Schools keep asking us for a cart that stores, locks up and charges a class set of 30 laptops. I want us to make one: about 2,000 a year, a middle-priced product. Teachers wheel it between rooms and pupils take out their own laptops, but pupils mustn't get at the adapters or the mains. Only the technician should.

The laptops go up to 375 x 280 x 34 mm and 2.2 kg. Each has its own adapter, up to 110 x 65 x 40 mm, 0.35 kg and 0.45 A at 230 V. The plugs are BS 1363, NEMA 5-15 or two-pin (4.8 mm pins at 19 mm centres), up to 48 mm wide. All 30 charge at once, locked in and without noise, from one cord on a 16 A room circuit. Switching on mustn't trip the room's type B breaker, mains spikes mustn't reach the laptops, and a 12 mm finger mustn't touch anything live. The cart also carries a 19-inch 1U network switch (IEC 60297, body 130 mm deep, with its own mains lead), fed from a network socket on the outside.

It has to go through an 800 mm doorway, stay under 1,450 mm high so that a teacher can see over it, and weigh 80 kg at most when empty. Aisles leave 300 mm for a door to swing out, and doors should open 100 degrees or more. It must stay put when parked, and not tip on a 10 degree slope with the doors shut, however it's loaded. A locked door has to stand a 600 N pull anywhere along its opening edge, yet the handle should turn with 50 N at most. We're a sheet-metal shop: we can't mould plastic, and press tools only pay on pieces we need by the ten thousand.

---

**What the cart has to carry and withstand**

- Ten laptops of 2.2 kg put 216 N on a shelf. Thirty weigh 66 kg, and their adapters 10.5 kg.
- Thirty adapters at 0.45 A draw 13.5 A, which leaves 2.5 A of the circuit for the network switch.
- A knock can throw a level's ten adapters against their lip with about their own weight, some 35 N.
- The worst pull on a door is 600 N at a top or bottom corner, far from a lock at mid-height.

**Fitting thirty laptops between doorway, aisle and eye level**

1. **Three levels of ten, on edge.** Four levels need at least 4 x (280 + 20) = 1,200 mm, plus 220 below and 66 above: 1,486 mm, which is too high. Two levels of fifteen need 750 mm of sockets, so even paired doors would be about 375 wide and overrun the aisle. Three levels at a pitch of 338 give a cart 1,300 high.

2. **A steel bulkhead between pupils and mains.** Adapters beside the laptops would save depth, but every pupil could reach them. The bulkhead stands 180 mm in from the service side. Laptops load from the other side, and only their low-voltage leads pass through, by thirty 22 mm holes.

3. **Width from the sockets, depth from the laptops.** Plugs 48 wide need sockets at 50 pitch, so a strip of ten is 506 long. With 1 mm of play at each end, 32.5 mm for an upright on each side, and the side sheets, the shell is 575 wide. It is 633 deep.

4. **Bays at 42 pitch.** A 1 mm divider with a 3 mm rib leaves 38 mm. Height under the shelf lip is 318. Depth is 415 to the lock's screw head, so a 375 mm laptop keeps 40 mm for its charging plug.

**Doors that resist a pull but turn easily**

5. **Two leaves a side, each 266 wide.** A single door would swing out over 500 mm. A leaf with its cover strip reaches about 260. Its pins stand 12 mm in from the edge and 10 behind the face, and it opens 118 degrees.

6. **Three locking points.** With a cam at mid-height only, the leaf's corners are 508 and 588 mm away from it. An open pan of 1 mm sheet is weak in twist, so 600 N there would pull the corner open. So the lock also throws a rod into the lintel and one into the base. A cover strip on the locking leaf traps the other leaf.

7. **A 14 mm crank turning 90 degrees.** It moves each rod 2 x 14 x cos 45 = 19.8 mm. At 60 N a rod, the handle needs 2 x 60 x 14 / 75 = 22 N. The rods have 18 degree bevels that pull the leaf into rubber buffers. The lever hangs down when locked, so its weight keeps it there.

8. **A 3 mm plate behind each rod slot.** Beside the slot only 4.7 mm of 1 mm flange remains. Across the 13.8 mm slot, 600 N would stress it to about 280 MPa. With the plate, the 4 mm together see about 70.

**Power for thirty adapters from one cord**

9. **One inlet and one switch.** A C20 inlet feeds a two-pole 16 A breaker, whose rocker is also the main switch. Left bare, the rocker would stand about 8 mm proud of the left side, and pupils could flip it or pull out the cord. So a steel hood covers both. It hangs on two hooks in the side and is held by two screws from inside, behind the locked rear doors. A 10 mm notch lets out only the sheathed cord, whose angled connector must fit the hood's depth of 60; cord, connector and sleeve aren't in the model yet. The cord is 8 mm thick, and a 0.7 mm shrink sleeve keeps the notch's edge from cutting it: 8 + 2 x 0.7 = 9.4 mm. That depth adds to the cart's length, not to what must pass a doorway. Between rooms the coiled cord hangs on a hook above the hood.

10. **Soft start and spike protection on one board.** Thirty empty adapters switched on together look almost like a short circuit. A 10 ohm thermistor holds the first peak to 325 / 10 = 33 A, and a relay bridges it after about 0.4 s. A type B 16 A breaker trips at once only from 48 A rms. A fused varistor takes the spikes.

11. **Three strips, each with its own sheathed lead.** Universal shuttered sockets snap into a folded housing. Three bare 1.8 mm copper wires clip into all ten, carry up to 4.5 A and need no solder. The leads run up a duct whose lid, the left upright, is screwed on after them.

12. **The switch sits over the top level.** It bolts to the bulkhead, its body passing through a 450 x 58 window. A 31st socket, in a box welded to the bulkhead in the top corner, feeds it. A coupler in the right side brings in the network.

13. **Air without a fan.** Slots of 4 x 24 in sides and leaves total about 3,250 cm2. They are too narrow for a finger. The left side is blank where it is the duct's wall.

**Standing and rolling**

14. **Four 127 mm swivel casters, the front pair braked.** If an uneven floor leaves the load on two diagonal ones, each carries about 147 / 2 = 74 kg of its 100 kg rating. The 3 mm caster beams spread this into the base.

**Making it in a sheet-metal shop**

- Shell, shelves, strip housings, mains hood and leaves: 1 mm DC01, turret punched and folded. Vent webs are 3 mm wide, and the shelves' flanges stop 2.5 mm short of the corners for bend relief.
- Lintel, lead rail, door stop and cover strips: 1.5 mm DC01, laser cut, since they have few holes.
- Caster beams, rod plates, cord hook and cams: 3 mm S235, laser cut.
- Dividers, 66,000 a year: a compound die cuts the outline and window, and a second die raises the rib.
- Hinge plates (32,000) and rod guides (16,000) also earn press tools.
- Lock rods: 4 mm S235, laser cut, ground at the tip and zinc plated, because they slide.
- The welded shell and the loose panels are powder coated, with threads and earth points masked.
- Bought: casters, locks, sockets, inlet, breaker, terminal block, clips, hinge pins and bushes, buffers, fasteners, and the mains cord with its angled C19 connector and sleeve.
- Packed with the cart: as many mains leads with a BS 1363 plug as the school has adapters that need an earth but came with a two-pin plug.

**Order of assembly**

1. Weld hinge plates, caster beams, door stop and floor lip to the base. Add the bulkhead, shelves, right upright and rack socket box, then the sides and the cord hook, then the top with its lintels. Coat.
2. Bolt on the casters.
3. Hook in the dividers from the front: tongues into the bulkhead, front toe under the shelf, rear tab dropped into its slot. Push in the lead clips and stick on the buffers.
4. Fit the surge board, terminal block, inlet and breaker.
5. Wire strips and faceplate on the bench, screw them in and lay their leads. Close the mains cover and left upright, then fit the trays. Plug in the mains cord, switch the breaker on and fit the mains hood over both.
6. Fit and plug in the network switch.
7. Fit the locks and rods to the locking leaves, hang every leaf swung open, and connect its earth strap.
8. Test earth, insulation, every outlet, locks and brakes.

**Check against the brief**

| Target | Verdict |
|---|---|
| 30 laptops, 375 x 280 x 34 | Met: 415 x 318 x 38 clear |
| 2.2 kg each | Met: the whole 216 N on a shelf's stiffener alone gives about 34 MPa, and DC01 yields at 140 or more |
| Adapters | Met: trays leave 128 mm of height, 75 of depth and 504 of width for 10 x 40 = 400 |
| Plugs | Met for fit, 48 wide at 50 pitch; two-pin plugs get no earth, so for adapters that need one the technician fits the mains leads with a BS 1363 plug that are packed with the cart |
| Pupils kept from adapters and mains | Met once the rear lock is ordered with a key of its own, which the model doesn't specify yet: bulkhead and a separate rear lock for adapters, sockets and wiring; for inlet and rocker a steel hood that comes off only from behind the rear doors and lets out only the sheathed cord |
| 800 mm doorway | Met: 663 over the handles, about 790 with casters and pedals swung out |
| Under 1,450 high | Met: 1,300 |
| 80 kg empty | Met: 70.2 kg, which leaves 9.8 for the cord and other parts not yet drawn |
| Door swing of 300, opening of 100 degrees | Met: about 260, and 118 degrees |
| 16 A circuit | Not shown: 13.5 A leaves 2.5 A for the network switch, whose rated current must be checked before release, as must what the thermal breaker carries in the cart's heat |
| Room breaker holds at switch-on; spikes | To be tested: the board is drawn without its components, which must first be chosen and drawn |
| 12 mm finger | Met: the enclosures round the wiring have no opening wider than the hood's 10 mm notch, and sockets are shuttered |
| Network switch, outside socket | Met: hole columns 465.1 apart, about 418 mm behind the bulkhead for the 130 mm body, and a coupler in the right side |
| Charging locked in, silent | No fan, and the network switch must be a fanless one; temperatures to be tested |
| 600 N on a locked door | To be tested, after working out how far the cover strip bends when the other leaf's corner is pulled |
| Handle at 50 N | To be tested: 22 N worked, up to 40 expected with friction |
| 10 degree slope | To be tested: with wheels trailing inward, 178 mm of base under a centre of gravity about 675 up gives 14.8 degrees; about 12 expected at the worst part load |
| Stays put when parked | Two brakes; to be tested |
| Wheeled by teachers | Open: it rolls on four casters, but a push handle has still to be added |
| Middle price | Not costed |

Weak spots, all still open: a residual-current device is missed, and the model has none. One of 30 mA must be added before release, or several if the measured leakage of thirty adapters would trip a single one. That leakage, and room for the devices in the mains box, have still to be worked out. A room's own 30 mA device still carries all of that leakage, so whether it holds must be tested too. The mains cord leaves the hood 162 - 127 = 35 mm above the left rear tyre, where slack could be run over; before release, a clip on the hood's outer face must hold the cord up, and the model has none. No stay holds an open door; each leaf needs one. The two upper trays have lips 50 mm high, just below the middle of a 110 mm adapter on end, so a hard knock can tip one forward; they must be raised, as the floor's lip is at 60.

design.py (build123d, millimetres) builds the pieces and their assembly, and ends with product, the parts list, where each made piece names the folder of its shop programs. Part 1 of 2:

FILE: design.py
"""Charging cart for 30 laptops. The service side faces -y; the laptop bays face +y."""
from math import cos, radians, tan

from build123d import *
from build123d.topology import SkipClean


# Shell
WIDTH, DEPTH, HEIGHT = 575, 633, 1300
SHEET, RAIL, PLATE = 1, 1.5, 3  # every bend has an inside radius of one thickness
SETBACK = 2.5  # a flange ends this far short of a corner, as bend relief
CORNER = SHEET + 0.2  # at a closed corner both walls end this far short of it
INSIDE = WIDTH / 2 - SHEET
UNDERSIDE, BAND, POST, JAMB = 160, 20, 16, 8
FLOOR, HEAD = UNDERSIDE + BAND, HEIGHT - BAND
MIDDLE, OPENING = (FLOOR + HEAD) / 2, WIDTH / 2 - POST
FLANGE, BULKHEAD_Y = 15, 180
NUT_HOLE, STUD, PANEL_HOLE = 5.4, 4, 5.5  # M4: for a self-clinching nut and stud, and for a screw in a loose panel
SERRATED = {3: (3.2, 6, 0.4), 4: (4.3, 8, 0.5), 5: (5.3, 10, 0.6), 6: (6.4, 11, 0.7), 8: (8.4, 15, 0.8)}  # DIN 6798: bore, outside, thickness
SLOT, SLOT_PITCH, SLOT_ROWS = (4, 24), (7, 30), 3
SIDE_SLOTS, SIDE_VENT_Z = 75, [434 + 181 * i for i in range(5)]
BLANK_SLOTS = 20  # the left side is shut where it is the wall of the mains duct
LEAF_SLOTS, LEAF_VENT_PITCH = 30, 313

# Laptop bays
LEVEL, BAY, BAYS = 338, 42, 10
SHELF_Z = [220 + LEVEL * i for i in range(3)]
BAY_X = [BAY * (i - (BAYS - 1) / 2) for i in range(BAYS)]
DIVIDER_X = [BAY * (i - BAYS / 2) for i in range(BAYS + 1)]
LEAD_HOLE, LEAD_Z = 22, [515 + 349 * i for i in range(3)]
SLIT, SLIT_Z = (1.6, 14), (72, 274)
DIVIDER, TAB_Y, TAB, TOE = (370, 284), (50, 345), 16, 5  # the front tab has a toe
COAT = 0.1  # a divider stands on its own and the shelf's powder coat
RIB, RIB_H, RIB_AT, RIB_SLOPE = (380, 6), 3, (188, 144), -36  # the flat top of a divider's rib
SHELF_LIP, STIFFENER_Y, CLIP_HOLE = 20, 210, 5
CLIP_Z = [z + LEVEL - 13 for z in SHELF_Z]

# Service side
STRIP_Z = [z + 198 for z in SHELF_Z]
STRIP_LENGTH, STRIP_SIZE = 506, 60
STRIP_SCREWS = [(x, s * (STRIP_SIZE + FLANGE + 1) / 2) for x in (-228, 0, 228) for s in (-1, 1)]
SOCKET, SOCKET_X = (36, 40), [50 * (i - (BAYS - 1) / 2) for i in range(BAYS)]
SOCKET_DEPTH, PIN_LINE = 24, 10  # live and neutral lie PIN_LINE above the middle of a socket
FLAT_PINS, EARTH_PIN = [(x, PIN_LINE) for x in (-11.1, 11.1)], (0, PIN_LINE - 22.2)  # BS 1363
BUS_D, BUS_LENGTH, BUS_DEPTH = 1.8, 460, 29  # 2.5 mm2
CLAMPS = {"brown": (-9.5, 12), "blue": (9.5, 0), "green": (0, -12)}  # a socket's live, neutral and earth terminals
TRAY_Y, TRAY_Z, TRAY_LIP, FLOOR_LIP = 95, (567, 920), 50, 60
RETURN, EAR, EAR_X, TRAY_SCREW_Z = 8, 38, 262, (19, 43)
DUCT_X, DUCT_Y, DUCT_Z, DUCT_PITCH = 254, 150, (350, 1198), 10
WIRE_Y, GRIP_Y, GRIP_HOLE, LEAD_D = 166, 168, 16, 8  # each strip has a sheathed lead of its own
CORE_D, LAY = 3.4, 3  # a core of 2.5 mm2; cores and leads turn on a radius of LAY times their size
DUCT_SCREWS = [(9 - DUCT_X, z) for z in (480, 860, 1170)]
SEAL, SEAL_T = (INSIDE - DUCT_X - 2 * SHEET, BULKHEAD_Y - DUCT_Y - SHEET), 6
SEAL_AT, LANES = (-DUCT_X - SHEET - SEAL[0] / 2, BULKHEAD_Y - SEAL[1] / 2), [(x, y) for y in (6, -6) for x in (-6.5, 6.5)]
BOX_X, RACK_BOX_Y, RACK_SOCKET = -226, 50, (95, 1235)
FACEPLATE, FACEPLATE_X, FACEPLATE_EARTH = (102, 66), 10, (33, 10)  # measured from the rack socket
FACEPLATE_SCREWS = [(FACEPLATE_X + x, 0) for x in (-43, 43)]
COVER_SCREWS = [(BOX_X + 8, z) for z in (260, 330)]
RACK, RACK_WINDOW = (22, 1257), (450, 58)  # 19-inch rack, 1U, to IEC 60297
RACK_HOLES = [(a * 465.1 / 2, b * 31.75 / 2) for a in (-1, 1) for b in (-1, 1)]
INLET, INLET_AT = (32, 24), (130, 210)  # IEC 60320 C20
BREAKER, BREAKER_AT, ROCK = (22, 30), (125, 262), 24  # ROCK is the turn from on to off
INLET_TAGS = {"brown": (6.5, 4), "blue": (-6.5, 4), "green": (0, -4)}
BREAKER_TAGS = [(x, y) for y in (-9, 9) for x in (6, -6)]
HOOD, HOOD_AT, CORD_NOTCH = (136, 124, 60), (96, 224), 10  # covers inlet and breaker; only the cord comes out
HOOD_SCREWS = [(36, z) for z in (194, 254)]  # reached from behind the rear doors
HOOK_Y, HOOK_Z, HOOK_DROP = HOOD_AT[0] + (HOOD[0] - SHEET) / 2, (200, 255), 5.3  # the hood's hooks enter the side and drop
CORD_HOOK_AT = (100, 700)
COUPLER, COUPLER_AT = (14.5, 16), (70, 1216)  # takes an RJ45 plug at each end
PANEL_PLAY, PANEL_GRIP = 0.4, SHEET + 0.3  # room for the powder coat
UPLINK = (168, 0)
SWITCH_INLET, SWITCH_DEPTH, C13 = (200, 0), 130, (23, 15.5)  # the switch has its IEC 60320 C14 inlet beside its ports
C14_PINS, CONTACT = [(-7, -2), (7, -2), (0, 2)], 0.04  # a spring contact is drawn CONTACT closer than what it grips
CORD_D, CORD_CLIP_X = 7, (-150, 0, 150)
BOARD, BOARD_AT, STANDOFF, BOARD_T = (52, 112), (-256, 270), 8, 1.6
BOARD_HOLES = [(a * (BOARD[0] / 2 - 5), b * (BOARD[1] / 2 - 5)) for a in (-1, 1) for b in (-1, 1)]
TERMINAL_Y, TERMINAL_PITCH = 47, 9.52
BLOCK_AT, BLOCK_HOLES, BLOCK_H = (122, 316), [(0, -22), (0, 22)], 16
BLOCK_WAYS = {colour: [(6.5 * (i - 2), 10 * (1 - k)) for i in range(5)] for k, colour in enumerate(CLAMPS)}
EARTH_AT = [(-277 + 15 * i, 205) for i in range(3)]  # studs for the supply, the leads and the mains cover
LUG_TURN = 40  # the lugs in the mains box lie aslant, so that their cores have room to turn above the floor
COVER_EARTH, STRIP_EARTH, STRAP_X, STRAP_IN = (155, 198), (-170, -42), 200, 90  # earth studs
LOOP_W, LOOP_Z = 22, 325  # a service loop in the mains cover's earth core lets the cover come right out, still earthed

# Doors and locks; the front pair repeats the rear pair
THRUST, SHIM, BUSH_FLANGE = 1.6, 1, 0.8  # a leaf stands on a washer and the flange of its bush
GAP, HINGE_GAP, MEETING_GAP = THRUST + BUSH_FLANGE, 4, 3
LEAF_W, LEAF_H, LEAF_D = OPENING - HINGE_GAP - MEETING_GAP / 2, HEAD - FLOOR - 2 * GAP, 28
PIN_IN, PIN_Y, PIN_HOLE, BUSH_D = 12, 10, 6.4, 9
PIN_D, SHOULDER, PIN_THREAD = 8, 10, 11  # ISO 7379
PIN_X = OPENING - HINGE_GAP - PIN_IN
PLATE_BUSH, PLATE_PIN = Vector(12, 8), Vector(-12, 6.2)  # the holes of a hinge plate
AJAR, SWING = {-1: 115, 1: 108}, 118.3  # -1 is the passive leaf, 1 the locking leaf
BUFFER, SQUEEZE, LINTEL_LIP, LEAF_RETURN = (24, 12, 6), 1.2, 16, 10  # a shut leaf presses its returned edge into the buffers
STOP_Y, STOP_Z = LEAF_D + BUFFER[2] - SQUEEZE, HEAD - 9
LOCK_IN, LOCK_Z, BARREL, KEY_Y, ESCUTCHEON = 36, 770, 16, -97, 6
CAM_DEPTH, TONGUE, SQUARE = LEAF_D + 0.5, 55, 7
CRANK, CRANK_T, CRANK_PIN, CRANK_HOLE = 14, 5, 5, 4.97
CRANK_DEPTH, THROW = CAM_DEPTH - CRANK_T, CRANK * cos(radians(45))  # THROW is half of the rods' stroke
CRANK_PINS = [(THROW, -THROW), (-THROW, THROW)]
ROD_X, ROD_W, ROD_T, ROD_DEPTH, GUIDE_Y = 12, 13, 4, 19, (60, 300)
ROD_LENGTH = {1: HEAD - GAP - LOCK_Z + 9.5, -1: LOCK_Z - FLOOR - GAP + 9.5}
BEVEL, BEVEL_ANGLE = 3.2, 18  # a rod's tip draws the leaf in by this much
ROD_Y, LOCK_X = ROD_DEPTH + ROD_T / 2, MEETING_GAP / 2 + LOCK_IN
ROD_SLOT, KEEPER = (ROD_W + 0.8, ROD_T + 0.6), (ROD_W + 4, ROD_T + 2.5)
KEEPER_Y = ROD_DEPTH - 0.2 + KEEPER[1] / 2  # the rod bears on the keeper's outer edge

# Casters
CASTER_X, CASTER_Y, TRAIL, WHEEL_R, RIM_R, TYRE_W = 222, 58, 44, 127 / 2, 45, 32
CASTER_PLATE = 3
CASTER_HOLES = [(a * 40, b * 30) for a in (-1, 1) for b in (-1, 1)]
PEDAL_PIVOT, PEDAL_TURN = (99, 114), 18

UP, DOWN = (Align.CENTER, Align.CENTER, Align.MIN), (Align.CENTER, Align.CENTER, Align.MAX)
TURNED = Pos(0, DEPTH) * Rot(Z=180)  # from the service side to the front


def facing(y):
    """The upright plane at y, looking toward -y."""
    return Plane.XZ.offset(-y)


def folded(plane, length, *corners, t=SHEET):
    """Sheet folded at right angles, left of the line through the corners and centred on the plane."""
    points = [Vector(c) for c in corners]
    left = [Vector(0, 0, t / 2).cross((b - a).normalized()) for a, b in zip(points, points[1:])]
    middle = [p + a + b for p, a, b in zip(points, [Vector()] + left, left + [Vector()])]
    with BuildPart() as section:
        with BuildSketch(plane):
            with BuildLine():
                FilletPolyline(*middle, radius=1.5 * t)
            trace(line_width=t)
        extrude(amount=length / 2, both=True)
    return section.part


def pan(w, d, h, along_x=None, along_y=None):
    """A sheet on z = 0 with four flanges folded up; along_x and along_y shorten them."""
    with BuildPart() as part:
        for plane, size, length in ((Plane.XZ, w, along_y or d - 2 * SETBACK), (Plane.YZ, d, along_x or w - 2 * SETBACK)):
            add(folded(plane, length, (-size / 2, h), (-size / 2, 0), (size / 2, 0), (size / 2, h)))
    return part.part


def pierce(plane, shape, points, depth=PLATE):
    """Cuts a round hole (a diameter) or a window (two sizes) at each point of the plane."""
    with Locations(plane), Locations(*points), SkipClean():
        if isinstance(shape, tuple):
            Box(*shape, 2 * depth, mode=Mode.SUBTRACT)
        else:
            Cylinder(shape / 2, 2 * depth, mode=Mode.SUBTRACT)


def closed_corners(plane, w, d, depth):
    """The four walls of a pan, lengthened until they meet."""
    with BuildPart() as walls:
        with BuildSketch(plane):
            Rectangle(w, d - 2 * CORNER)
            Rectangle(w - 2 * CORNER, d)
            Rectangle(w - 2 * SHEET, d - 2 * SHEET, mode=Mode.SUBTRACT)
        extrude(amount=depth)
    return walls.part


def vents(count, centres):
    """The middles of the slots in each vent group."""
    grid = GridLocations(*SLOT_PITCH, count, SLOT_ROWS).local_locations
    return [slot.position + Vector(centre) for centre in centres for slot in grid]


def cutout(size):
    return size[0] + PANEL_PLAY, size[1] + PANEL_PLAY


# ---- Welded shell

def side(hand, windows, blank=0, standoffs=(), screws=()):
    """A side with both door posts; x = 0 is its outer face."""
    with BuildPart() as part:
        add(folded(Plane.XY.offset(MIDDLE), HEIGHT - UNDERSIDE, (-POST, JAMB), (-POST, 0), (0, 0), (0, DEPTH), (-POST, DEPTH), (-POST, DEPTH - JAMB)))
        pierce(Plane.XZ, (2 * SETBACK, 2 * BAND), [(-POST, UNDERSIDE), (-POST, HEIGHT)], DEPTH)  # room for base and top
        if hand < 0:
            mirror(about=Plane.YZ, mode=Mode.REPLACE)
        for size, at in windows:
            pierce(Plane.YZ, cutout(size), [at])
        if standoffs:
            pierce(Plane.YZ, 4.2, standoffs)
        if screws:
            pierce(Plane.YZ, PANEL_HOLE, screws)
        pierce(Plane.YZ, SLOT, vents(SIDE_SLOTS - blank, [((DEPTH + blank * SLOT_PITCH[0]) / 2, z) for z in SIDE_VENT_Z]))
    return part.part


def make_left_side():
    hooks = [((1.2, 17.6), (HOOK_Y, z + 8.8)) for z in HOOK_Z]
    return side(-1, [(INLET, INLET_AT), (BREAKER, BREAKER_AT), *hooks], BLANK_SLOTS, [Vector(BLOCK_AT) + hole for hole in BLOCK_HOLES], HOOD_SCREWS)


def make_right_side():
    return side(1, [(COUPLER, COUPLER_AT)])


def make_top():
    with BuildPart() as part:
        add(Rot(X=180) * pan(2 * INSIDE, DEPTH, BAND, along_x=2 * (OPENING + SETBACK) - 0.6))
    return part.part


def make_base():
    with BuildPart() as part:
        add(make_top())
        for s in (-1, 1):
            pierce(Plane.XY, PIN_HOLE, [(x, s * (PIN_Y - DEPTH / 2)) for x in (-PIN_X, PIN_X)])
            pierce(Plane.XY, KEEPER, [(s * (LOCK_X + ROD_X), s * (KEEPER_Y - DEPTH / 2))])
    return part.part


def make_caster_beam():
    top, back = BAND - SHEET - PLATE, 106
    with BuildPart() as part:
        add(folded(Plane.YZ, 2 * (INSIDE - SETBACK), (SHEET, top - 0.5), (SHEET, 0), (back, 0), (back, top), (back + 22, top), t=PLATE))
        pierce(Plane.XY, 9, [(s * CASTER_X + x, CASTER_Y + y) for s in (-1, 1) for x, y in CASTER_HOLES])
        pierce(Plane.XY, 18, [(LOCK_X + ROD_X, ROD_Y)])  # clears the thrown rod and drains the beam
    return part.part


def make_cord_hook():  # holds the coiled mains cord between rooms; x = 0 lies on the left side
    reach, height = 50, 40
    with BuildPart() as part:
        add(folded(Plane.XZ, 40, (-reach, height), (-reach, 0), (0, 0), (0, height), t=PLATE))
        fillet(part.edges().filter_by(Axis.X).group_by(Axis.Z)[-1], 12)
    return part.part


def make_anchor():  # takes a chain or cable lock
    with BuildPart() as part:
        with BuildSketch() as outline:
            with Locations((0, 8)):
                Rectangle(40, 56)
            fillet(outline.vertices().group_by(Axis.Y)[0], 15)
            Circle(10, mode=Mode.SUBTRACT)
        extrude(amount=PLATE)
    return part.part


def lintel(lip, clips=()):
    """Carries the upper hinge pins and takes the upper rod; its lip stops the leaves."""
    with BuildPart() as part:
        add(folded(Plane.YZ, 2 * OPENING + 3, (SHEET, BAND - 3), (SHEET, 0), (STOP_Y, 0), (STOP_Y, -lip), t=RAIL))
        pierce(Plane.XY, PIN_HOLE, [(-PIN_X, PIN_Y), (PIN_X, PIN_Y)])
        pierce(Plane.XY, KEEPER, [(LOCK_X - ROD_X, KEEPER_Y)])
        pierce(facing(STOP_Y), STUD, [(-STRAP_X, STOP_Z - HEAD), (STRAP_X, STOP_Z - HEAD)])
        if clips:
            pierce(facing(STOP_Y), CLIP_HOLE, clips)
    return part.part


def make_lintel():
    return lintel(LINTEL_LIP)


def make_lead_rail():  # the front lintel
    return lintel(HEAD - SHELF_Z[-1] - LEVEL + SHELF_LIP, [(x, CLIP_Z[-1] - HEAD) for x in BAY_X])


def make_door_stop():  # stops the rear leaves at the floor
    with BuildPart() as part:
        add(folded(Plane.YZ, 40, (0, 18), (0, 0), (25, 0), t=RAIL))
    return part.part


def make_hinge_plate():  # backs a bush in a leaf, or a pin in the frame; the spare hole takes a plug weld
    with BuildPart() as part:
        with BuildSketch():
            RectangleRounded(44, 22, 3, align=(Align.CENTER, Align.MIN))
        extrude(amount=PLATE / 2, both=True)
        pierce(Plane.XY, BUSH_D, [PLATE_BUSH])
        pierce(Plane.XY, PIN_HOLE, [PLATE_PIN])
    return part.part


def make_bulkhead():
    """y = 0 is the face toward the service side."""
    height = HEIGHT - SHEET - FLOOR
    screws = [(x, z + dz) for z in STRIP_Z for x, dz in STRIP_SCREWS] + COVER_SCREWS + DUCT_SCREWS
    with BuildPart() as part:
        add(Pos(0, SHEET, FLOOR + height / 2) * Rot(X=90) * pan(2 * INSIDE, height, FLANGE, along_y=height - 2 * (BAND + 1)))
        pierce(Plane.XZ, LEAD_HOLE, [(x, z) for x in BAY_X for z in LEAD_Z])
        pierce(Plane.XZ, SLIT, [(x, z + h) for x in DIVIDER_X for z in SHELF_Z for h in SLIT_Z])
        pierce(Plane.XZ, RACK_WINDOW, [RACK])
        pierce(Plane.XZ, 6.6, [Vector(RACK) + hole for hole in RACK_HOLES])
        pierce(Plane.XZ, 4.2, [Vector(BOARD_AT) + hole for hole in BOARD_HOLES])
        pierce(Plane.XZ, STUD, EARTH_AT)
        pierce(Plane.XZ, NUT_HOLE, screws)
    return part.part


def make_shelf():  # y = 0 lies on the bulkhead
    depth = DEPTH - STOP_Y - BULKHEAD_Y - SHEET
    with BuildPart() as part:
        add(Pos(0, depth / 2) * Rot(X=180) * pan(2 * INSIDE, depth, SHELF_LIP))
        for y, toe in zip(TAB_Y, (0, TOE)):
            pierce(Plane.XY, (SLIT[0], TAB + toe + 1), [(x, y - toe / 2) for x in DIVIDER_X])
        pierce(facing(depth), CLIP_HOLE, [(x, CLIP_Z[0] - SHELF_Z[1]) for x in BAY_X])
    return part.part


def make_shelf_stiffener():  # a hat section under the middle of a shelf
    half, deep, brim = 15, 16, 12
    with BuildPart() as part:
        add(folded(Plane.YZ, 2 * (INSIDE - SETBACK), (half + brim, 0), (half, 0), (half, -deep), (-half, -deep), (-half, 0), (-half - brim, 0)))
    return part.part


def upright(hand, notches=(), screws=()):
    """A perforated corner rail that carries the trays. The slots of its wall lie on y = 0."""
    play, (low, high), face, back = 0.5 * bool(screws), DUCT_Z, DUCT_Y - WIRE_Y, BULKHEAD_Y - WIRE_Y
    wide, wall, nuts = INSIDE - DUCT_X - play, Plane.YZ.offset(SHEET), [z + dz for z in TRAY_Z for dz in TRAY_SCREW_Z]

    def rows(taken):
        return [z for z in range(low + 14, high - DUCT_PITCH, DUCT_PITCH) if all(abs(z - hole) > 16 for hole in taken)]

    with BuildPart() as part:
        add(folded(Plane.XY.offset((low + high) / 2), high - low - 2 * play,
                   (wide, face - FLANGE), (wide, face + SHEET), (SHEET, face + SHEET), (SHEET, back - SETBACK * bool(screws))))
        for x, z in screws:
            add(folded(Plane.XY.offset(z), 20, (SHEET, 0), (SHEET, back), (-FLANGE - 1, back)))
            pierce(facing(back), PANEL_HOLE, [(-x - DUCT_X, z)])
        for z in notches:
            pierce(wall, (22, 22), [(GRIP_Y - WIRE_Y, z)])
        pierce(facing(face), (5, 5), [((INSIDE - DUCT_X) / 2, z) for z in rows(nuts)])
        pierce(wall, (10, 5), [(0, z) for z in rows([*notches, *[z for _, z in screws]])])
        pierce(facing(face), NUT_HOLE, [(EAR_X - DUCT_X, z) for z in nuts])
        if hand < 0:
            mirror(about=Plane.YZ, mode=Mode.REPLACE)
    return part.part


def make_left_upright():
    """The lid of the mains duct: it is screwed on over the leads, and its notches pass over their cord grips."""
    return upright(-1, STRIP_Z, DUCT_SCREWS)


def make_right_upright():
    return upright(1)


def duct_mouth():
    """Opens a corner box, with its origin on the bulkhead at BOX_X, into the wire duct."""
    pierce(Plane.XY, (2 * (INSIDE - DUCT_X - SHEET), 2 * (BULKHEAD_Y - DUCT_Y - SHEET)), [(-INSIDE - BOX_X, 0)])


def make_rack_socket_box():
    """Its window lies behind the screwed faceplate."""
    reach, depth, height = INSIDE + BOX_X, BULKHEAD_Y - RACK_BOX_Y, HEIGHT - DUCT_Z[1] - 2 * SETBACK
    socket = Vector(RACK_SOCKET) - (BULKHEAD_Y, DUCT_Z[1])
    with BuildPart() as part:
        add(folded(Plane.XY.offset(SETBACK + height / 2), height, (SHEET - reach, -depth), (0, -depth), (0, 0)))
        add(folded(facing((SETBACK - depth) / 2), depth - SETBACK, (-reach, 0), (0, 0), (0, height)))
        duct_mouth()
        pierce(Plane.YZ, (70, 52), [socket + (FACEPLATE_X, 0)])
        pierce(Plane.YZ, NUT_HOLE, [socket + hole for hole in FACEPLATE_SCREWS])
    return part.part


def make_floor_lip():
    """With the floor and the bulkhead it forms the lowest adapter tray."""
    with BuildPart() as part:
        add(folded(Plane.YZ, INSIDE - BOX_X - 1, (RETURN, FLOOR_LIP), (0, FLOOR_LIP), (0, 0), (FLANGE, 0)))
    return part.part

# ---- Fittings

def make_mains_cover():
    reach, depth, height = INSIDE + BOX_X - 1.5, BULKHEAD_Y - TRAY_Y, DUCT_Z[0] - FLOOR - 4
    with BuildPart() as part:
        add(folded(Plane.XY.offset(-SETBACK - height / 2), height, (-reach, -depth), (0, -depth), (0, -SHEET), (FLANGE - 1, -SHEET)))
        add(folded(facing(-depth / 2), depth - 2 * SETBACK, (0, -height), (0, 0), (-reach, 0)))
        duct_mouth()
        pierce(Plane.XZ, PANEL_HOLE, [(x - BOX_X, z - DUCT_Z[0]) for x, z in COVER_SCREWS])
        pierce(Plane.YZ, STUD, [Vector(COVER_EARTH) - (BULKHEAD_Y, DUCT_Z[0])])
    return part.part


def make_mains_hood():
    """Guards inlet and breaker; z = 0 lies on the left side. Two hooks hold its front wall, and two screws the returned edge of its rear wall."""
    w, h, depth = HOOD
    with BuildPart() as part:
        add(Pos(0, 0, depth) * Rot(X=180) * pan(w, h, depth))
        add(closed_corners(Plane.XY, w, h, depth - SETBACK))
        pierce(Plane.XZ, (2 * SHEET, 2 * SETBACK), [(w / 2, 0)], h)
        add(folded(Plane.XZ, h - 2 * SETBACK, (w / 2 - FLANGE, 0), (w / 2, 0), (w / 2, depth / 2)))
        pierce(Plane.XY, NUT_HOLE, [(HOOD_AT[0] - y, z - HOOD_AT[1]) for y, z in HOOD_SCREWS])
        pierce(facing(-h / 2), (CORD_NOTCH, 2 * CORD_NOTCH), [(46, 0)])
        with BuildSketch(Plane.YZ.offset((SHEET - w) / 2)):
            with Locations(*[(z - HOOD_AT[1], 0) for z in HOOK_Z]):
                Polygon((0, 2), (0, -1.3), (-5, -1.3), (-5, -4.3), (12, -4.3), (12, 2), align=None)
        extrude(amount=SHEET / 2, both=True)
    return part.part


def make_faceplate():  # carries the rack socket
    with BuildPart() as part:
        with BuildSketch(), Locations((FACEPLATE_X, 0)):
            RectangleRounded(*FACEPLATE, 3)
        extrude(amount=-SHEET)
        pierce(Plane.XY, cutout(SOCKET), [(0, 0)])
        pierce(Plane.XY, PANEL_HOLE, FACEPLATE_SCREWS)
        pierce(Plane.XY, STUD, [FACEPLATE_EARTH])
    return part.part


def make_duct_seal():  # grips the four leads, and keeps what falls down the duct out of the mains box
    with BuildPart() as part:
        with BuildSketch():
            RectangleRounded(*SEAL, 2)
        extrude(amount=SEAL_T)
        pierce(Plane.XY, LEAD_D - 0.5, LANES, SEAL_T)
    return part.part


def make_tray():
    """Hangs on the uprights by two ears; y = 0 is the face of its lip."""
    depth, end, face = BULKHEAD_Y - TRAY_Y - 1, DUCT_X - 1, DUCT_Y - TRAY_Y
    with BuildPart() as part:
        add(folded(Plane.XY.offset(TRAY_LIP - EAR / 2), EAR, (end, SETBACK), (end, face - SHEET), (OPENING - 1, face - SHEET)))
        mirror(about=Plane.YZ)
        add(folded(facing(face / 2), face - 2 * SETBACK, (-end, TRAY_LIP), (-end, 0), (end, 0), (end, TRAY_LIP)))
        add(folded(Plane.YZ, 2 * (end - SETBACK), (RETURN, TRAY_LIP), (0, TRAY_LIP), (0, 0), (depth, 0), (depth, 12)))
        pierce(facing(face), PANEL_HOLE, [(x, z) for x in (-EAR_X, EAR_X) for z in TRAY_SCREW_Z])
    return part.part

def make_strip_housing():
    """A hat section with closed ends and corners; z = 0 is its face."""
    y, back = STRIP_SIZE / 2, SHEET - STRIP_SIZE
    with BuildPart() as part:
        add(folded(Plane.YZ, STRIP_LENGTH - 2 * CORNER, (y + FLANGE, back), (y, back), (y, -SETBACK)))
        mirror(about=Plane.XZ)
        add(Rot(X=180) * pan(STRIP_LENGTH, STRIP_SIZE, 10))
        add(closed_corners(Plane.XY.offset(-SETBACK), STRIP_LENGTH, STRIP_SIZE, 2 * SETBACK - STRIP_SIZE))
        with Locations((0, 0, -SETBACK)), GridLocations(STRIP_LENGTH - SHEET, 0, 2, 1):
            Box(SHEET, STRIP_SIZE - 2 * CORNER, STRIP_SIZE - SETBACK - 0.5, align=DOWN)
        pierce(Plane.XY, cutout(SOCKET), [(at, 0) for at in SOCKET_X])
        pierce(Plane.XY.offset(back), PANEL_HOLE, STRIP_SCREWS)
        pierce(facing(-y), STUD, [STRIP_EARTH])
        pierce(Plane.YZ.offset(-STRIP_LENGTH / 2), GRIP_HOLE, [(0, BULKHEAD_Y - GRIP_Y - STRIP_SIZE)])
    return part.part


def make_bus_wire():
    with BuildPart() as part:
        Cylinder(BUS_D / 2, BUS_LENGTH, rotation=(0, 90, 0))
    return part.part


def divider_blank():
    """Two tongues enter the bulkhead. The front tab's toe is drawn forward under the shelf; the rear tab then drops into its slot and keeps it there."""
    (length, height), rear, relief, tongue = DIVIDER, TOE + 0.5, 10, 5
    with BuildPart() as part:
        with BuildSketch() as outline:
            Polygon((rear, 0), (length, 0), (length, 36), (30, height), (rear, height), (rear, 255), (relief, 247), (relief, 98), (rear, 90), align=None)
            fillet(outline.vertices().filter_by(lambda v: v.X > 20), 8)
            with Locations(*[(0, z - SLIT[1] / 2 + 0.3) for z in SLIT_Z]):
                Rectangle(2 * rear, tongue, align=(Align.CENTER, Align.MIN))
            with Locations((TAB_Y[0], 0)):
                Rectangle(TAB, 2.8, align=(Align.CENTER, Align.MAX))
            with Locations((TAB_Y[1] - TAB / 2, 0)):
                Polygon((0, 0), (0, -4.2), (TAB + TOE, -4.2), (TAB + TOE, -1.4), (TAB, -1.4), (TAB, 0), align=None)
            fillet(outline.vertices().filter_by(lambda v: v.X < 20 or v.Y < 1 and v.X < length - 10), 0.5)
            with BuildSketch(mode=Mode.SUBTRACT) as window:
                Polygon((45, 35), (290, 35), (45, 213), align=None)
                fillet(window.vertices(), 12)
        extrude(amount=SHEET / 2, both=True)
    return part.part


def rib(side):
    """The room under the convex (1) or hollow (-1) face of a divider's rib."""
    foot = 2 * RIB_H + side * SHEET * tan(radians(22.5))
    with BuildPart() as part:
        with BuildSketch(Plane.XY.offset(side * SHEET / 2)), Locations(RIB_AT):
            SlotOverall(RIB[0] + foot, RIB[1] + foot, rotation=RIB_SLOPE)
        extrude(amount=RIB_H, taper=45)
        fillet(part.edges().group_by(Axis.Z)[-1], (2.5 + side / 2) * SHEET)
    return part.part


def make_divider():  # its rib runs from the upper tongue to the front tab
    with BuildPart() as part:
        add(divider_blank())
        add(rib(1))
        add(rib(-1), mode=Mode.SUBTRACT)
    return part.part


def make_surge_board():
    with BuildPart() as part:
        Box(*BOARD, BOARD_T, align=UP)
        pierce(Plane.XY, 3.2, BOARD_HOLES)
    return part.part


# ---- Doors

def leaf(hand):
    """A pan with closed corners and a returned meeting edge; y = 0 is its outer face, and its hinge lies toward hand * x."""
    edge = -hand * LEAF_W / 2
    with BuildPart() as part:
        add(Rot(X=-90) * pan(LEAF_W, LEAF_H, LEAF_D))
        add(closed_corners(facing(LEAF_D), LEAF_W, LEAF_H, LEAF_D - SETBACK))
        pierce(Plane.XY, (2 * SHEET, 2 * SETBACK), [(edge, LEAF_D)], LEAF_H)
        add(folded(Plane.XY, LEAF_H - 2 * SETBACK, *[(edge, LEAF_D / 2), (edge, LEAF_D), (edge + hand * LEAF_RETURN, LEAF_D)][::-hand]))
        pierce(Plane.XY, BUSH_D, [(hand * (LEAF_W / 2 - PIN_IN), PIN_Y)], LEAF_H)
        pierce(Plane.XY.offset(LEAF_H / 2), STUD, [(hand * (LEAF_W / 2 - STRAP_IN), LEAF_D / 2)])
        if hand > 0:
            x, z = LOCK_IN - LEAF_W / 2, LOCK_Z - MIDDLE
            pierce(Plane.XZ, cutout((BARREL, BARREL)), [(x, z)])
            pierce(Plane.XZ, PANEL_HOLE, [(x, z + KEY_Y)])
            for s in (-1, 1):
                pierce(Plane.XY.offset(s * LEAF_H / 2), ROD_SLOT, [(x - s * ROD_X, ROD_Y)])
        pierce(Plane.XZ, SLOT, vents(LEAF_SLOTS, [(0, LEAF_VENT_PITCH * (i - 1.5)) for i in range(4)]))
    return part.part


def make_passive_leaf():
    return leaf(-1)


def make_locking_leaf():
    return leaf(1)


def make_cover_strip():  # overlaps the passive leaf and traps it
    with BuildPart() as part:
        with BuildSketch():
            RectangleRounded(28, LEAF_H - 2 * SETBACK, 3)
        extrude(amount=RAIL)
    return part.part


def make_rod_guide():
    with BuildPart() as part:
        add(folded(Plane.YZ, ROD_W + 9, (0, LEAF_D - 0.5), (0, SHEET), (FLANGE + 3, SHEET)))
        pierce(Plane.XZ, ROD_SLOT, [(0, ROD_Y)])
        pierce(Plane.XY, 4, [(0, FLANGE - 3)])  # pilots the strip, and locates the guide for welding
    return part.part


def make_rod_plate():  # backs the slot where a rod leaves its leaf
    with BuildPart() as part:
        with BuildSketch(), Locations((0, LEAF_D - ROD_Y)):
            RectangleRounded(2 * ROD_W, LEAF_D - SETBACK, 2, align=(Align.CENTER, Align.MAX))
        extrude(amount=PLATE / 2, both=True)
        pierce(Plane.XY, ROD_SLOT, [(0, 0)])
    return part.part


def rod(length):
    """A flat bolt with a bevelled tip; a crank pin runs in the cross slot at its origin."""
    tail = 10
    with BuildPart() as part:
        with BuildSketch() as outline:
            with Locations((0, -tail)):
                Rectangle(ROD_W, length + tail, align=(Align.CENTER, Align.MIN))
            chamfer(outline.vertices(), 2)
            SlotCenterToCenter(CRANK - THROW, CRANK_PIN + 0.4, mode=Mode.SUBTRACT)
        extrude(amount=ROD_T)
        with BuildSketch(Plane.YZ):
            Polygon((length, 0), (length, BEVEL), (length - BEVEL / tan(radians(BEVEL_ANGLE)), 0), align=None)
        extrude(amount=ROD_W, both=True, mode=Mode.SUBTRACT)
    return part.part


def make_upper_rod():
    return rod(ROD_LENGTH[1])


def make_lower_rod():
    return rod(ROD_LENGTH[-1])


def make_cam():
    with BuildPart() as part:
        with BuildSketch() as outline:
            Circle(CRANK + 7)
            with Locations((0, -TONGUE / 2)):
                RectangleRounded(20, TONGUE, 6)
            fillet(outline.vertices().filter_by(lambda v: -TONGUE / 2 < v.Y < -1), 3)
            Rectangle(SQUARE + 0.3, SQUARE + 0.3, mode=Mode.SUBTRACT)
        extrude(amount=PLATE)
    return part.part


def make_crank():  # lies under the cam and drives the rods
    with BuildPart() as part:
        with BuildSketch():
            Circle(CRANK + 7)
            Rectangle(SQUARE + 0.3, SQUARE + 0.3, mode=Mode.SUBTRACT)
        extrude(amount=CRANK_T)
        pierce(Plane.XY, CRANK_HOLE, CRANK_PINS, CRANK_T)  # reamed for pressed dowels
    return part.part


# ---- Bought parts

def make_lock_body():
    """A square neck and a screw from inside keep it from turning. The key cylinder at its tail catches the hanging lever."""
    with BuildPart() as part:
        with BuildSketch():
            SlotCenterPoint((0, KEY_Y / 2), (0, 0), 28)
        extrude(amount=-ESCUTCHEON)
        Box(BARREL, BARREL, SHEET - 0.2, align=UP)
        Cylinder(BARREL / 2, 18, align=UP)
        with Locations((0, KEY_Y)):
            Cylinder(10, 2 * ESCUTCHEON, align=DOWN)
        Hole(5.05)
        pierce(Plane.XY, 4, [(0, KEY_Y)], ESCUTCHEON)
        pierce(Plane.XY.offset(-2 * ESCUTCHEON), (2, 8), [(0, KEY_Y)], 4)  # keyway
    return part.part


def make_lock_handle():
    """The lever lies along -x, square to the cam's tongue."""
    with BuildPart() as part:
        with BuildSketch(Plane.XZ), Locations((0, -ESCUTCHEON)):
            Polygon((0, -6), (0, -1.5), (-60, -1.5), (-85, -4), (-85, -9), (-60, -6), align=None)
        extrude(amount=8, both=True)
        with Locations((0, 0, -ESCUTCHEON - 0.05)):
            Cylinder(12, 6.5, align=DOWN)
            Cylinder(5, CRANK_DEPTH + ESCUTCHEON + 0.05, align=UP)
        with Locations((0, 0, CRANK_DEPTH)):
            Box(SQUARE, SQUARE, CRANK_T + PLATE - 0.8, align=UP)  # ends inside the cam, so that the screw clamps it
        pierce(Plane.XY.offset(CAM_DEPTH), 5, [(0, 0)], 10)
    return part.part


def turned(*steps, bore=0, hexagon=None):
    """A simple round part from (diameter, z from, z to) steps; hexagon is (across flats, height) on z = 0."""
    with BuildPart() as part:
        for d, low, high in steps:
            with Locations((0, 0, low)):
                Cylinder(d / 2, high - low, align=UP)
        if hexagon:
            with BuildSketch():
                RegularPolygon(hexagon[0] / 2, 6, major_radius=False)
            extrude(amount=hexagon[1])
        if bore:
            Hole(bore / 2)
    return part.part


def with_socket(screw, key):
    with BuildPart() as part:
        add(screw)
        with BuildSketch(part.faces().sort_by(Axis.Z)[-1]):
            RegularPolygon(key / 2, 6, major_radius=False)
        extrude(amount=-0.55 * key, mode=Mode.SUBTRACT)
    return part.part


def button_head(d, length, head, height, key):
    with BuildPart() as part:
        add(turned((head, 0, height), (d, -length, 0)))
        fillet(part.edges().group_by(Axis.Z)[-1], 0.8 * height)
    return with_socket(part.part, key)


def weld_nut(d, across, height):
    """A square weld nut to DIN 928."""
    with BuildPart() as part:
        Box(across, across, height, align=UP)
        Hole(d / 2)
    return part.part


def serrated(d):
    """A lock washer, drawn flat."""
    bore, outside, t = SERRATED[d]
    return turned((outside, 0, t), bore=bore)


def make_cord_grip():
    with BuildPart() as part:
        add(turned((19, 0, 5), (GRIP_HOLE - 0.2, -PANEL_GRIP, 0)))
        with Locations((0, 0, -PANEL_GRIP)):
            Cone(7, GRIP_HOLE / 2 + 0.5, 6, align=DOWN)
        Hole(LEAD_D / 2 - 0.2)
        pierce(Plane.XZ, (3, 10), [(0, -5)], 10)
    return part.part


def make_panel_screw():
    return button_head(4, 6, 7.6, 2.2, 2.5)


def make_panel_nut():
    return turned((7.9, 0, 2), (NUT_HOLE, -0.9, 0), bore=4)


def make_lock_washer():
    return serrated(4)


def make_rack_screw():
    return button_head(6, 10, 10.5, 3.3, 4)


def make_rack_nut():
    return weld_nut(6, 10, 5)


def make_rack_washer():
    return serrated(6)


def make_standoff():
    return turned((4.2, 0, STANDOFF), bore=3)


def make_board_screw():
    return turned((5.6, 0, 2.4), (3, -6, 0))


def make_board_washer():
    return serrated(3)


def make_earth_stud():
    return turned((STUD, 0, 10))


def make_earth_nut():
    return turned((6.6, 0, 5), hexagon=(7, 3.2), bore=STUD)


def make_hinge_bush():
    """A slit clip bearing, made for punched holes; z = 0 lies on the leaf, and its barb catches behind the hinge plate."""
    grip = SHEET + PLATE + 0.2
    with BuildPart() as part:
        add(turned((13, -BUSH_FLANGE, 0), (BUSH_D, 0, grip)))
        with Locations((0, 0, grip)):
            Cone(BUSH_D / 2 + 0.35, BUSH_D / 2 - 0.1, 1, align=UP)
        Hole(PIN_D / 2 + 0.05)
        pierce(Plane.XY, (1.5, 6), [(0, 5)], 6)
    return part.part


def make_thrust_washer():
    return turned((16, 0, THRUST), bore=8.4)


def make_hinge_shim():  # chosen at assembly, so that the leaf has end play in the welded opening
    return turned((14, 0, SHIM), bore=PIN_D + 0.1)


def make_hinge_pin():
    return with_socket(turned((13, SHOULDER, SHOULDER + 5.5), (PIN_D, 0, SHOULDER), (6, -PIN_THREAD, 0)), 4)


def make_hinge_nut():
    return weld_nut(6, 10, 5)


def make_buffer():
    with BuildPart() as part:
        Box(*BUFFER, align=DOWN)
    return part.part


def make_lock_nut():
    return turned(hexagon=(24, 8), bore=BARREL)


def make_crank_pin():
    return turned((CRANK_PIN, 0, 10))


def make_cam_washer():
    return turned((10, 0, 1), bore=5.3)


def make_cam_lock_washer():
    return serrated(5)


def make_cam_screw():
    return turned((5, -12, 0), hexagon=(8, 3.5))


def make_caster_bolt():
    return turned((8, -16, 0), hexagon=(13, 5.3))


def make_caster_nut():
    return weld_nut(8, 14, 6.5)


def make_caster_washer():
    return serrated(8)


def snap_in(size, depth, rim=2, tags=()):
    """A panel part: bezel on z = 0, body below, two barbs behind the sheet, and its terminals."""
    w, h = size
    with BuildPart() as part:
        Box(w + 2 * rim, h + 2 * rim, 2, align=UP)
        chamfer(part.edges().group_by(Axis.Z)[-1], 0.8)
        Box(w, h, depth, align=DOWN)
        with BuildSketch(Plane.YZ):
            Polygon((h / 2 + 0.7, -PANEL_GRIP), (-h / 2 - 0.7, -PANEL_GRIP), (-h / 2, -7), (h / 2, -7), align=None)
        extrude(amount=4, both=True)
        for x, y in tags:
            with Locations((x, y, -depth)):
                Box(0.8, 5, 8, align=DOWN)
    return part.part


def make_socket():
    """Universal outlet for plugs to BS 1363 and NEMA 5-15, and for 4.8 mm pins at 19 mm centres. Each terminal has a spring clip for the bus wire and a screw for one core."""
    with BuildPart() as part:
        add(snap_in(SOCKET, SOCKET_DEPTH))
        with Locations(*[(x, y, -SOCKET_DEPTH) for x, y in CLAMPS.values()]):
            Box(8, 8, 9, align=DOWN)
        with BuildSketch(Plane.XY.offset(2)):
            with Locations(*FLAT_PINS):
                Rectangle(7, 4.4)
            with Locations(EARTH_PIN):
                Rectangle(4 - CONTACT, 8.6)
            with Locations((-6.35, PIN_LINE), (6.35, PIN_LINE)):
                Rectangle(2.2, 8.6)
            with Locations((-9.5, PIN_LINE), (9.5, PIN_LINE), (0, PIN_LINE - 5), (0, PIN_LINE - 11.9)):
                Circle(2.6)
        extrude(amount=-SOCKET_DEPTH, mode=Mode.SUBTRACT)
        pierce(Plane.XY.offset(2), (4.4, 8.6), [EARTH_PIN], 8)
        with BuildSketch(Plane.YZ):
            with Locations(*[(y, -BUS_DEPTH - 2) for _, y in CLAMPS.values()]):
                SlotCenterToCenter(4, BUS_D - CONTACT, rotation=90)
        extrude(amount=SOCKET[0] / 2, both=True, mode=Mode.SUBTRACT)
    return part.part


def make_rack_plug():
    """BS 1363; z = 0 lies on the socket's face."""
    with BuildPart() as part:
        with BuildSketch():
            RectangleRounded(48, 46, 8)
        extrude(amount=20)
        with Locations(*FLAT_PINS):
            Box(6.35, 4, 17.7, align=DOWN)
        with Locations(EARTH_PIN):
            Box(4, 8, 22.7, align=DOWN)
    return part.part


def make_rack_connector():
    """IEC 60320 C13; z = 0 lies on the switch's face."""
    with BuildPart() as part:
        Box(*C13, 16, align=DOWN)
        Box(C13[0] + 4, C13[1] + 4, 34, align=UP)
        pierce(Plane.XY.offset(-16), (2 - CONTACT, 4.5), C14_PINS, 15)
    return part.part


def make_terminal_block():
    """Five ways each for live, neutral and earth."""
    with BuildPart() as part:
        Box(36, 34, BLOCK_H, align=UP)
        Box(12, 52, BOARD_T, align=UP)
        pierce(Plane.XY, 3.2, BLOCK_HOLES)
        pierce(Plane.XY.offset(BLOCK_H), 3.6, sum(BLOCK_WAYS.values(), []), 10)
    return part.part


def make_inlet():
    with BuildPart() as part:
        add(snap_in(INLET, 22, tags=INLET_TAGS.values()))
        pierce(Plane.XY, (29, 21), [(0, 0)], 19)
        with Locations(*[(x, y, -19) for x, y in INLET_TAGS.values()]):
            Box(5, 2, 15, align=UP)
    return part.part


def make_breaker():
    with BuildPart() as part:
        add(snap_in(BREAKER, 26, tags=BREAKER_TAGS))
        pierce(Plane.XY, (18.2, 26), [(0, 0)], 6)
        pierce(Plane.YZ, 3.1, [(0, 0)], 10)
    return part.part


def make_rocker():
    with BuildPart() as part:
        with BuildSketch(Plane.YZ):
            Polygon((-11.5, -3.4), (11.5, -3.4), (11.5, 6), (0, 4), (-11.5, 6), align=None)
        extrude(amount=9, both=True)
        Cylinder(1.5, 19.8, rotation=(0, 90, 0))
    return part.part


def make_coupler():
    with BuildPart() as part:
        add(snap_in(COUPLER, 30))
        for z in (2, -30):
            pierce(Plane.XY.offset(z), (11.9, 8.3), [(0, 0)], 14)
    return part.part


def make_network_switch():
    with BuildPart() as part:
        Box(482.6, 43.7, 2, align=UP)
        Box(440, 43.7, SWITCH_DEPTH, align=DOWN)
        pierce(Plane.XY, 7, RACK_HOLES)
        pierce(Plane.XY, (11.9, 9), [(-159 + 83 * group + 16.5 * i, y) for group in range(4) for i in range(4) for y in (-7.5, 7.5)] + [UPLINK], 12)
        pierce(Plane.XY, (C13[0] + 1, C13[1] + 1), [SWITCH_INLET], 15)
        with Locations(SWITCH_INLET), Locations(*C14_PINS):
            Box(2, 4, 15, align=DOWN)
    return part.part

def cable_clip(bore):
    """A foot on z = 0 and a sprung open ring that grips a cable along y."""
    middle = bore / 2 + 2
    with BuildPart() as part:
        add(turned((10, 0, 1.2)))
        with Locations((0, 0, middle)):
            Cylinder(bore / 2 + 1, 6, rotation=(90, 0, 0))
        pierce(Plane.XZ, bore, [(0, middle)])
        pierce(Plane.XZ, (0.6 * bore, bore), [(0, middle + bore / 2)])
    return part.part


def make_lead_clip():
    grip = RAIL + 0.2
    with BuildPart() as part:
        add(cable_clip(2.7))
        Cylinder(CLIP_HOLE / 2 - 0.15, grip, align=DOWN)
        with Locations((0, 0, -grip)):
            Cone(1.5, CLIP_HOLE / 2 + 0.4, 4, align=DOWN)
        pierce(Plane.XZ, (1.4, 6), [(0, -3.2)])
    return part.part


def make_strap_clip():
    return cable_clip(4)


def make_cord_clip():
    return cable_clip(CORD_D)


def make_ring_terminal():
    with BuildPart() as part:
        add(turned((8, 0, 0.8), bore=4.3))
        with Locations((0, -6, 0)):
            Box(4, 6, 0.8, align=UP)
        with Locations((0, -12, 2.5)):
            Cylinder(2.5, 10, rotation=(90, 0, 0))
    return part.part


def make_caster_plate():
    """z = 0 is the floor, under the swivel."""
    with BuildPart() as part:
        with BuildSketch(Plane.XY.offset(UNDERSIDE)):
            RectangleRounded(100, 80, 8)
        extrude(amount=-CASTER_PLATE)
        add(turned((68, 149.05, 157), (20, 144, 150)))
        pierce(Plane.XY.offset(UNDERSIDE), 9, CASTER_HOLES)
    return part.part


def fork(*cheek):
    with BuildPart() as part:
        with BuildSketch(Plane.XZ) as outline:
            Polygon((-30, 149), (-30, 131), (22, 93), (28, 52), (62, 52), *cheek, (34, 149), align=None)
            fillet(outline.vertices().filter_by(lambda v: v.Y < 125), 8)
        extrude(amount=22, both=True)
        add(turned((72, 134, 149)))
        pierce(Plane.XZ, (240, 200), [(0, 40)], 19)
        pierce(Plane.XZ, (100, 40), [(88, 140)], 19)
        pierce(Plane.XY.offset(149), 20.1, [(0, 0)], 5.2)
        with Locations(Plane.XZ), Locations((TRAIL, WHEEL_R)):
            Cylinder(6, 44)
        for s in (-1, 1):
            add(Pos(TRAIL, -s * 22, WHEEL_R) * Rot(X=s * 90) * turned(hexagon=(16, 6)))
    return part.part


def make_fork():
    return fork((64, 122))


def make_brake_fork():
    with BuildPart() as part:
        add(fork((66, 104), (110, 98), (114, 128)))
        with Locations(Plane.XZ), Locations(PEDAL_PIVOT):
            Cylinder(3, 48)
    return part.part


def make_pedal():
    """Its heel is the brake shoe."""
    with BuildPart() as part:
        with BuildSketch(Plane.XZ):
            Polygon((106, 95), (116, 112), (146, 110), (162, 122), (161, 125), (146, 120), (130, 133), (60, 146), (60, 140), (92, 118), (94, 110), align=None)
        extrude(amount=18.9, both=True)
        pierce(Plane.XZ, 6.1, [PEDAL_PIVOT], 20)
    return part.part


def make_hub():
    with BuildPart() as part:
        with BuildSketch(Plane.XZ) as half:
            Polygon((6.05, 0), (RIM_R, 0), (RIM_R, 16), (37, 16), (32, 8), (20, 8), (15, 18.9), (6.05, 18.9), align=None)
            fillet(half.vertices().filter_by(lambda v: v.X > 18 and v.Y > 1), 3)
            mirror(about=Plane.XZ)
        revolve(axis=Axis.Z)
    return part.part


def make_tyre():
    with BuildPart() as part:
        Cylinder(WHEEL_R, TYRE_W)
        fillet(part.edges().filter_by(GeomType.CIRCLE), 7)
        Hole(RIM_R)
        for s in (-1, 1):  # staggered tread grooves
            with Locations((0, 0, s * 10)), PolarLocations(WHEEL_R, 24, start_angle=7.5 + 2 * s):
                Box(7, 4, 18, mode=Mode.SUBTRACT)
    return part.part


if __name__ == "__main__":
    HANDS, ENDS = (-1, 1), (Pos(), TURNED)
    REARWARD, FORWARD, RIGHTWARD = Rot(X=90), Rot(Z=180) * Rot(X=90), Plane.YZ.location
    LEFTWARD, OVER = Rot(Z=180) * RIGHTWARD, Rot(X=180)

    def on_bulkhead(x, z, off=0):
        return Pos(x, BULKHEAD_Y - off, z) * REARWARD

    def point(place, *at):
        return list((place * Pos(*at)).position)

    def way(place, *along):
        return list(Vector(point(place, *along)) - place.position)

    pivots = [end * Pos(hand * PIN_X, PIN_Y, MIDDLE) for end in ENDS for hand in HANDS]
    angles = [AJAR[-1], AJAR[1], 0, 0]

    leaves = [pivot * Rot(Z=hand * angle) * Pos(hand * (PIN_IN - LEAF_W / 2), -PIN_Y) for pivot, hand, angle in zip(pivots, HANDS * 2, angles)]
    hinges = [pivot * flip * Pos(0, 0, FLOOR - MIDDLE) for pivot in pivots for flip in (Pos(), OVER)]
    plates = [pivot * Pos(0, 0, z - MIDDLE) * Rot(Y=90 + 90 * hand) * Pos(-PLATE_PIN)
              for pivot, hand in zip(pivots, HANDS * 2) for z in (FLOOR - SHEET - PLATE / 2, HEAD + RAIL + PLATE / 2)]
    plates += [place * Pos(hand * (LEAF_W / 2 - PIN_IN), PIN_Y, s * (LEAF_H / 2 - SHEET - PLATE / 2)) * Rot(Y=90 - 90 * hand) * Pos(-PLATE_BUSH)
               for place, hand in zip(leaves, HANDS * 2) for s in (-1, 1)]
    locks = [place * Pos(LOCK_IN - LEAF_W / 2, 0, LOCK_Z - MIDDLE) * FORWARD for place in leaves[1::2]]
    casters = [Pos(hand * CASTER_X, y) * Rot(Z=90 - 90 * hand) for y in (CASTER_Y, DEPTH - CASTER_Y) for hand in HANDS]
    wheels = [place * Pos(TRAIL, 0, WHEEL_R) * REARWARD for place in casters]
    bolts = [place * Pos(x, y, UNDERSIDE) for place in casters for x, y in CASTER_HOLES]
    strips = [on_bulkhead(0, z, STRIP_SIZE) for z in STRIP_Z]
    grips = [Pos(-STRIP_LENGTH / 2, GRIP_Y, z) * LEFTWARD for z in STRIP_Z]
    rack_socket = Pos(BOX_X + SHEET, *RACK_SOCKET) * RIGHTWARD
    switch, coupler = on_bulkhead(*RACK), Pos(WIDTH / 2, *COUPLER_AT) * RIGHTWARD
    inlet, breaker = (Pos(-WIDTH / 2, *at) * LEFTWARD for at in (INLET_AT, BREAKER_AT))
    board, block = on_bulkhead(*BOARD_AT, STANDOFF - SHEET), Pos(STANDOFF - WIDTH / 2, *BLOCK_AT) * RIGHTWARD
    board_screws = [place * Pos(x, y, BOARD_T) for place, holes in ((board, BOARD_HOLES), (block, BLOCK_HOLES)) for x, y in holes]
    plug, connector = rack_socket * Pos(0, 0, 2), switch * Pos(*SWITCH_INLET, 2)
    cord_clips = [Pos(x, RACK_SOCKET[0], HEIGHT - SHEET) * Rot(Z=90) * OVER for x in CORD_CLIP_X]
    rack_screws = [switch * Pos(x, y, 2) for x, y in RACK_HOLES]

    # Earth points, on the face of the sheet: 1 to 4 on the lintels, 5 to 8 in the leaves, 9 to 11 on the bulkhead, 12 in the mains cover, 13 to 15 in the strips, 16 on the faceplate
    earths = [end * Pos(hand * STRAP_X, STOP_Y, STOP_Z) * REARWARD for end in ENDS for hand in HANDS]
    earths += [place * Pos(hand * (LEAF_W / 2 - STRAP_IN), LEAF_D / 2, LEAF_H / 2 - SHEET) * Rot(Z=-90 * hand) * OVER for place, hand in zip(leaves, HANDS * 2)]
    earths += [on_bulkhead(*at) * Rot(Z=LUG_TURN) for at in EARTH_AT] + [Pos(BOX_X - SHEET, *COVER_EARTH) * LEFTWARD * Rot(Z=90 + LUG_TURN)]
    earths += [strip * Pos(STRIP_EARTH[0], SHEET - STRIP_SIZE / 2, STRIP_EARTH[1]) * Rot(X=-90) * Rot(Z=90) for strip in strips]
    earths += [rack_socket * Pos(*FACEPLATE_EARTH, -SHEET) * Rot(Y=180)]
    lugs = [place * Pos(0, 0, SERRATED[4][2]) for place in earths]
    strap_clips = [place * Pos(hand * (LEAF_W / 2 - STRAP_IN + 30), SHEET, LEAF_H / 2 - 24) * FORWARD for place, hand in zip(leaves, HANDS * 2)]

    # Panel screws: 1 to 18 hold the strips, 19 and 20 the mains cover, 21 to 23 the left upright, 24 to 31 the trays, 32 and 33 the faceplate, 34 and 35 the mains hood, 36 and 37 the locks' tails
    screws = [on_bulkhead(x, z + dz, SHEET) for z in STRIP_Z for x, dz in STRIP_SCREWS] + [on_bulkhead(x, z, SHEET) for x, z in COVER_SCREWS + DUCT_SCREWS]
    screws += [Pos(hand * EAR_X, DUCT_Y - SHEET, z + dz) * REARWARD for hand in HANDS for z in TRAY_Z for dz in TRAY_SCREW_Z]
    screws += [rack_socket * Pos(hole) for hole in FACEPLATE_SCREWS] + [Pos(-INSIDE, *at) * RIGHTWARD for at in HOOD_SCREWS]
    screws += [lock * Pos(0, KEY_Y, SHEET) for lock in locks]
    buffers = [end * Pos(0, STOP_Y, z) * FORWARD for end, low in zip(ENDS, (FLOOR, SHELF_Z[0] - SHELF_LIP)) for z in (low + 10, STOP_Z)]
    lead_clips = [Pos(x, DEPTH - STOP_Y - t, z) * REARWARD for z, t in zip(CLIP_Z, (SHEET, SHEET, RAIL)) for x in BAY_X]

    def each(places, piece):
        return [place * piece for place in places]

    def above(places, z):
        return [place * Pos(0, 0, z) for place in places]

    def behind(places, z):
        return [place * OVER for place in above(places, -z)]

    assembly = Compound(children=[
        Pos(0, DEPTH / 2, FLOOR) * make_base(),  # Base-1
        Pos(0, DEPTH / 2, HEIGHT) * make_top(),  # Top-1
        Pos(-WIDTH / 2, 0) * make_left_side(),  # Left side-1
        Pos(WIDTH / 2, 0) * make_right_side(),  # Right side-1
        Pos(0, BULKHEAD_Y) * make_bulkhead(),  # Bulkhead-1
        Pos(0, 0, HEAD) * make_lintel(),  # Lintel-1
        TURNED * Pos(0, 0, HEAD) * make_lead_rail(),  # Lead rail-1
        *each([end * Pos(0, 0, UNDERSIDE) for end in ENDS], make_caster_beam()),  # Caster beam
        Pos(SHEET - INSIDE, DEPTH / 2, UNDERSIDE - 19) * RIGHTWARD * make_anchor(),  # Anchor-1
        Pos(-WIDTH / 2, *CORD_HOOK_AT) * make_cord_hook(),  # Cord hook-1
        Pos(0, STOP_Y, FLOOR) * make_door_stop(),  # Door stop-1
        *each([Pos(0, BULKHEAD_Y + SHEET, z) for z in SHELF_Z], make_shelf()),  # Shelf
        *each([Pos(0, BULKHEAD_Y + SHEET + STIFFENER_Y, z - SHEET) for z in SHELF_Z], make_shelf_stiffener()),  # Shelf stiffener
        Pos(-DUCT_X, WIRE_Y) * make_left_upright(),  # Left upright-1
        Pos(DUCT_X, WIRE_Y) * make_right_upright(),  # Right upright-1
        Pos(BOX_X, BULKHEAD_Y, DUCT_Z[1]) * make_rack_socket_box(),  # Rack socket box-1
        Pos((BOX_X + INSIDE) / 2, TRAY_Y, FLOOR) * make_floor_lip(),  # Floor lip-1
        Pos(BOX_X, BULKHEAD_Y, DUCT_Z[0]) * make_mains_cover(),  # Mains cover-1
        Pos(-WIDTH / 2, *HOOD_AT) * LEFTWARD * make_mains_hood(),  # Mains hood-1
        rack_socket * make_faceplate(),  # Faceplate-1
        Pos(*SEAL_AT, DUCT_Z[0]) * make_duct_seal(),  # Duct seal-1
        *each([Pos(0, TRAY_Y, z) for z in TRAY_Z], make_tray()),  # Tray
        *each([Pos(x, BULKHEAD_Y + SHEET, z + COAT) * RIGHTWARD for z in SHELF_Z for x in DIVIDER_X], make_divider()),  # Divider
        *each(lead_clips, make_lead_clip()),  # Lead clip
        *each(strips, make_strip_housing()),  # Strip housing
        *each([strip * Pos(x, 0) for strip in strips for x in SOCKET_X] + [rack_socket], make_socket()),  # Socket

        *each([strip * Pos(x, y, -BUS_DEPTH) for strip in strips for x, y in CLAMPS.values()], make_bus_wire()),  # Bus wire
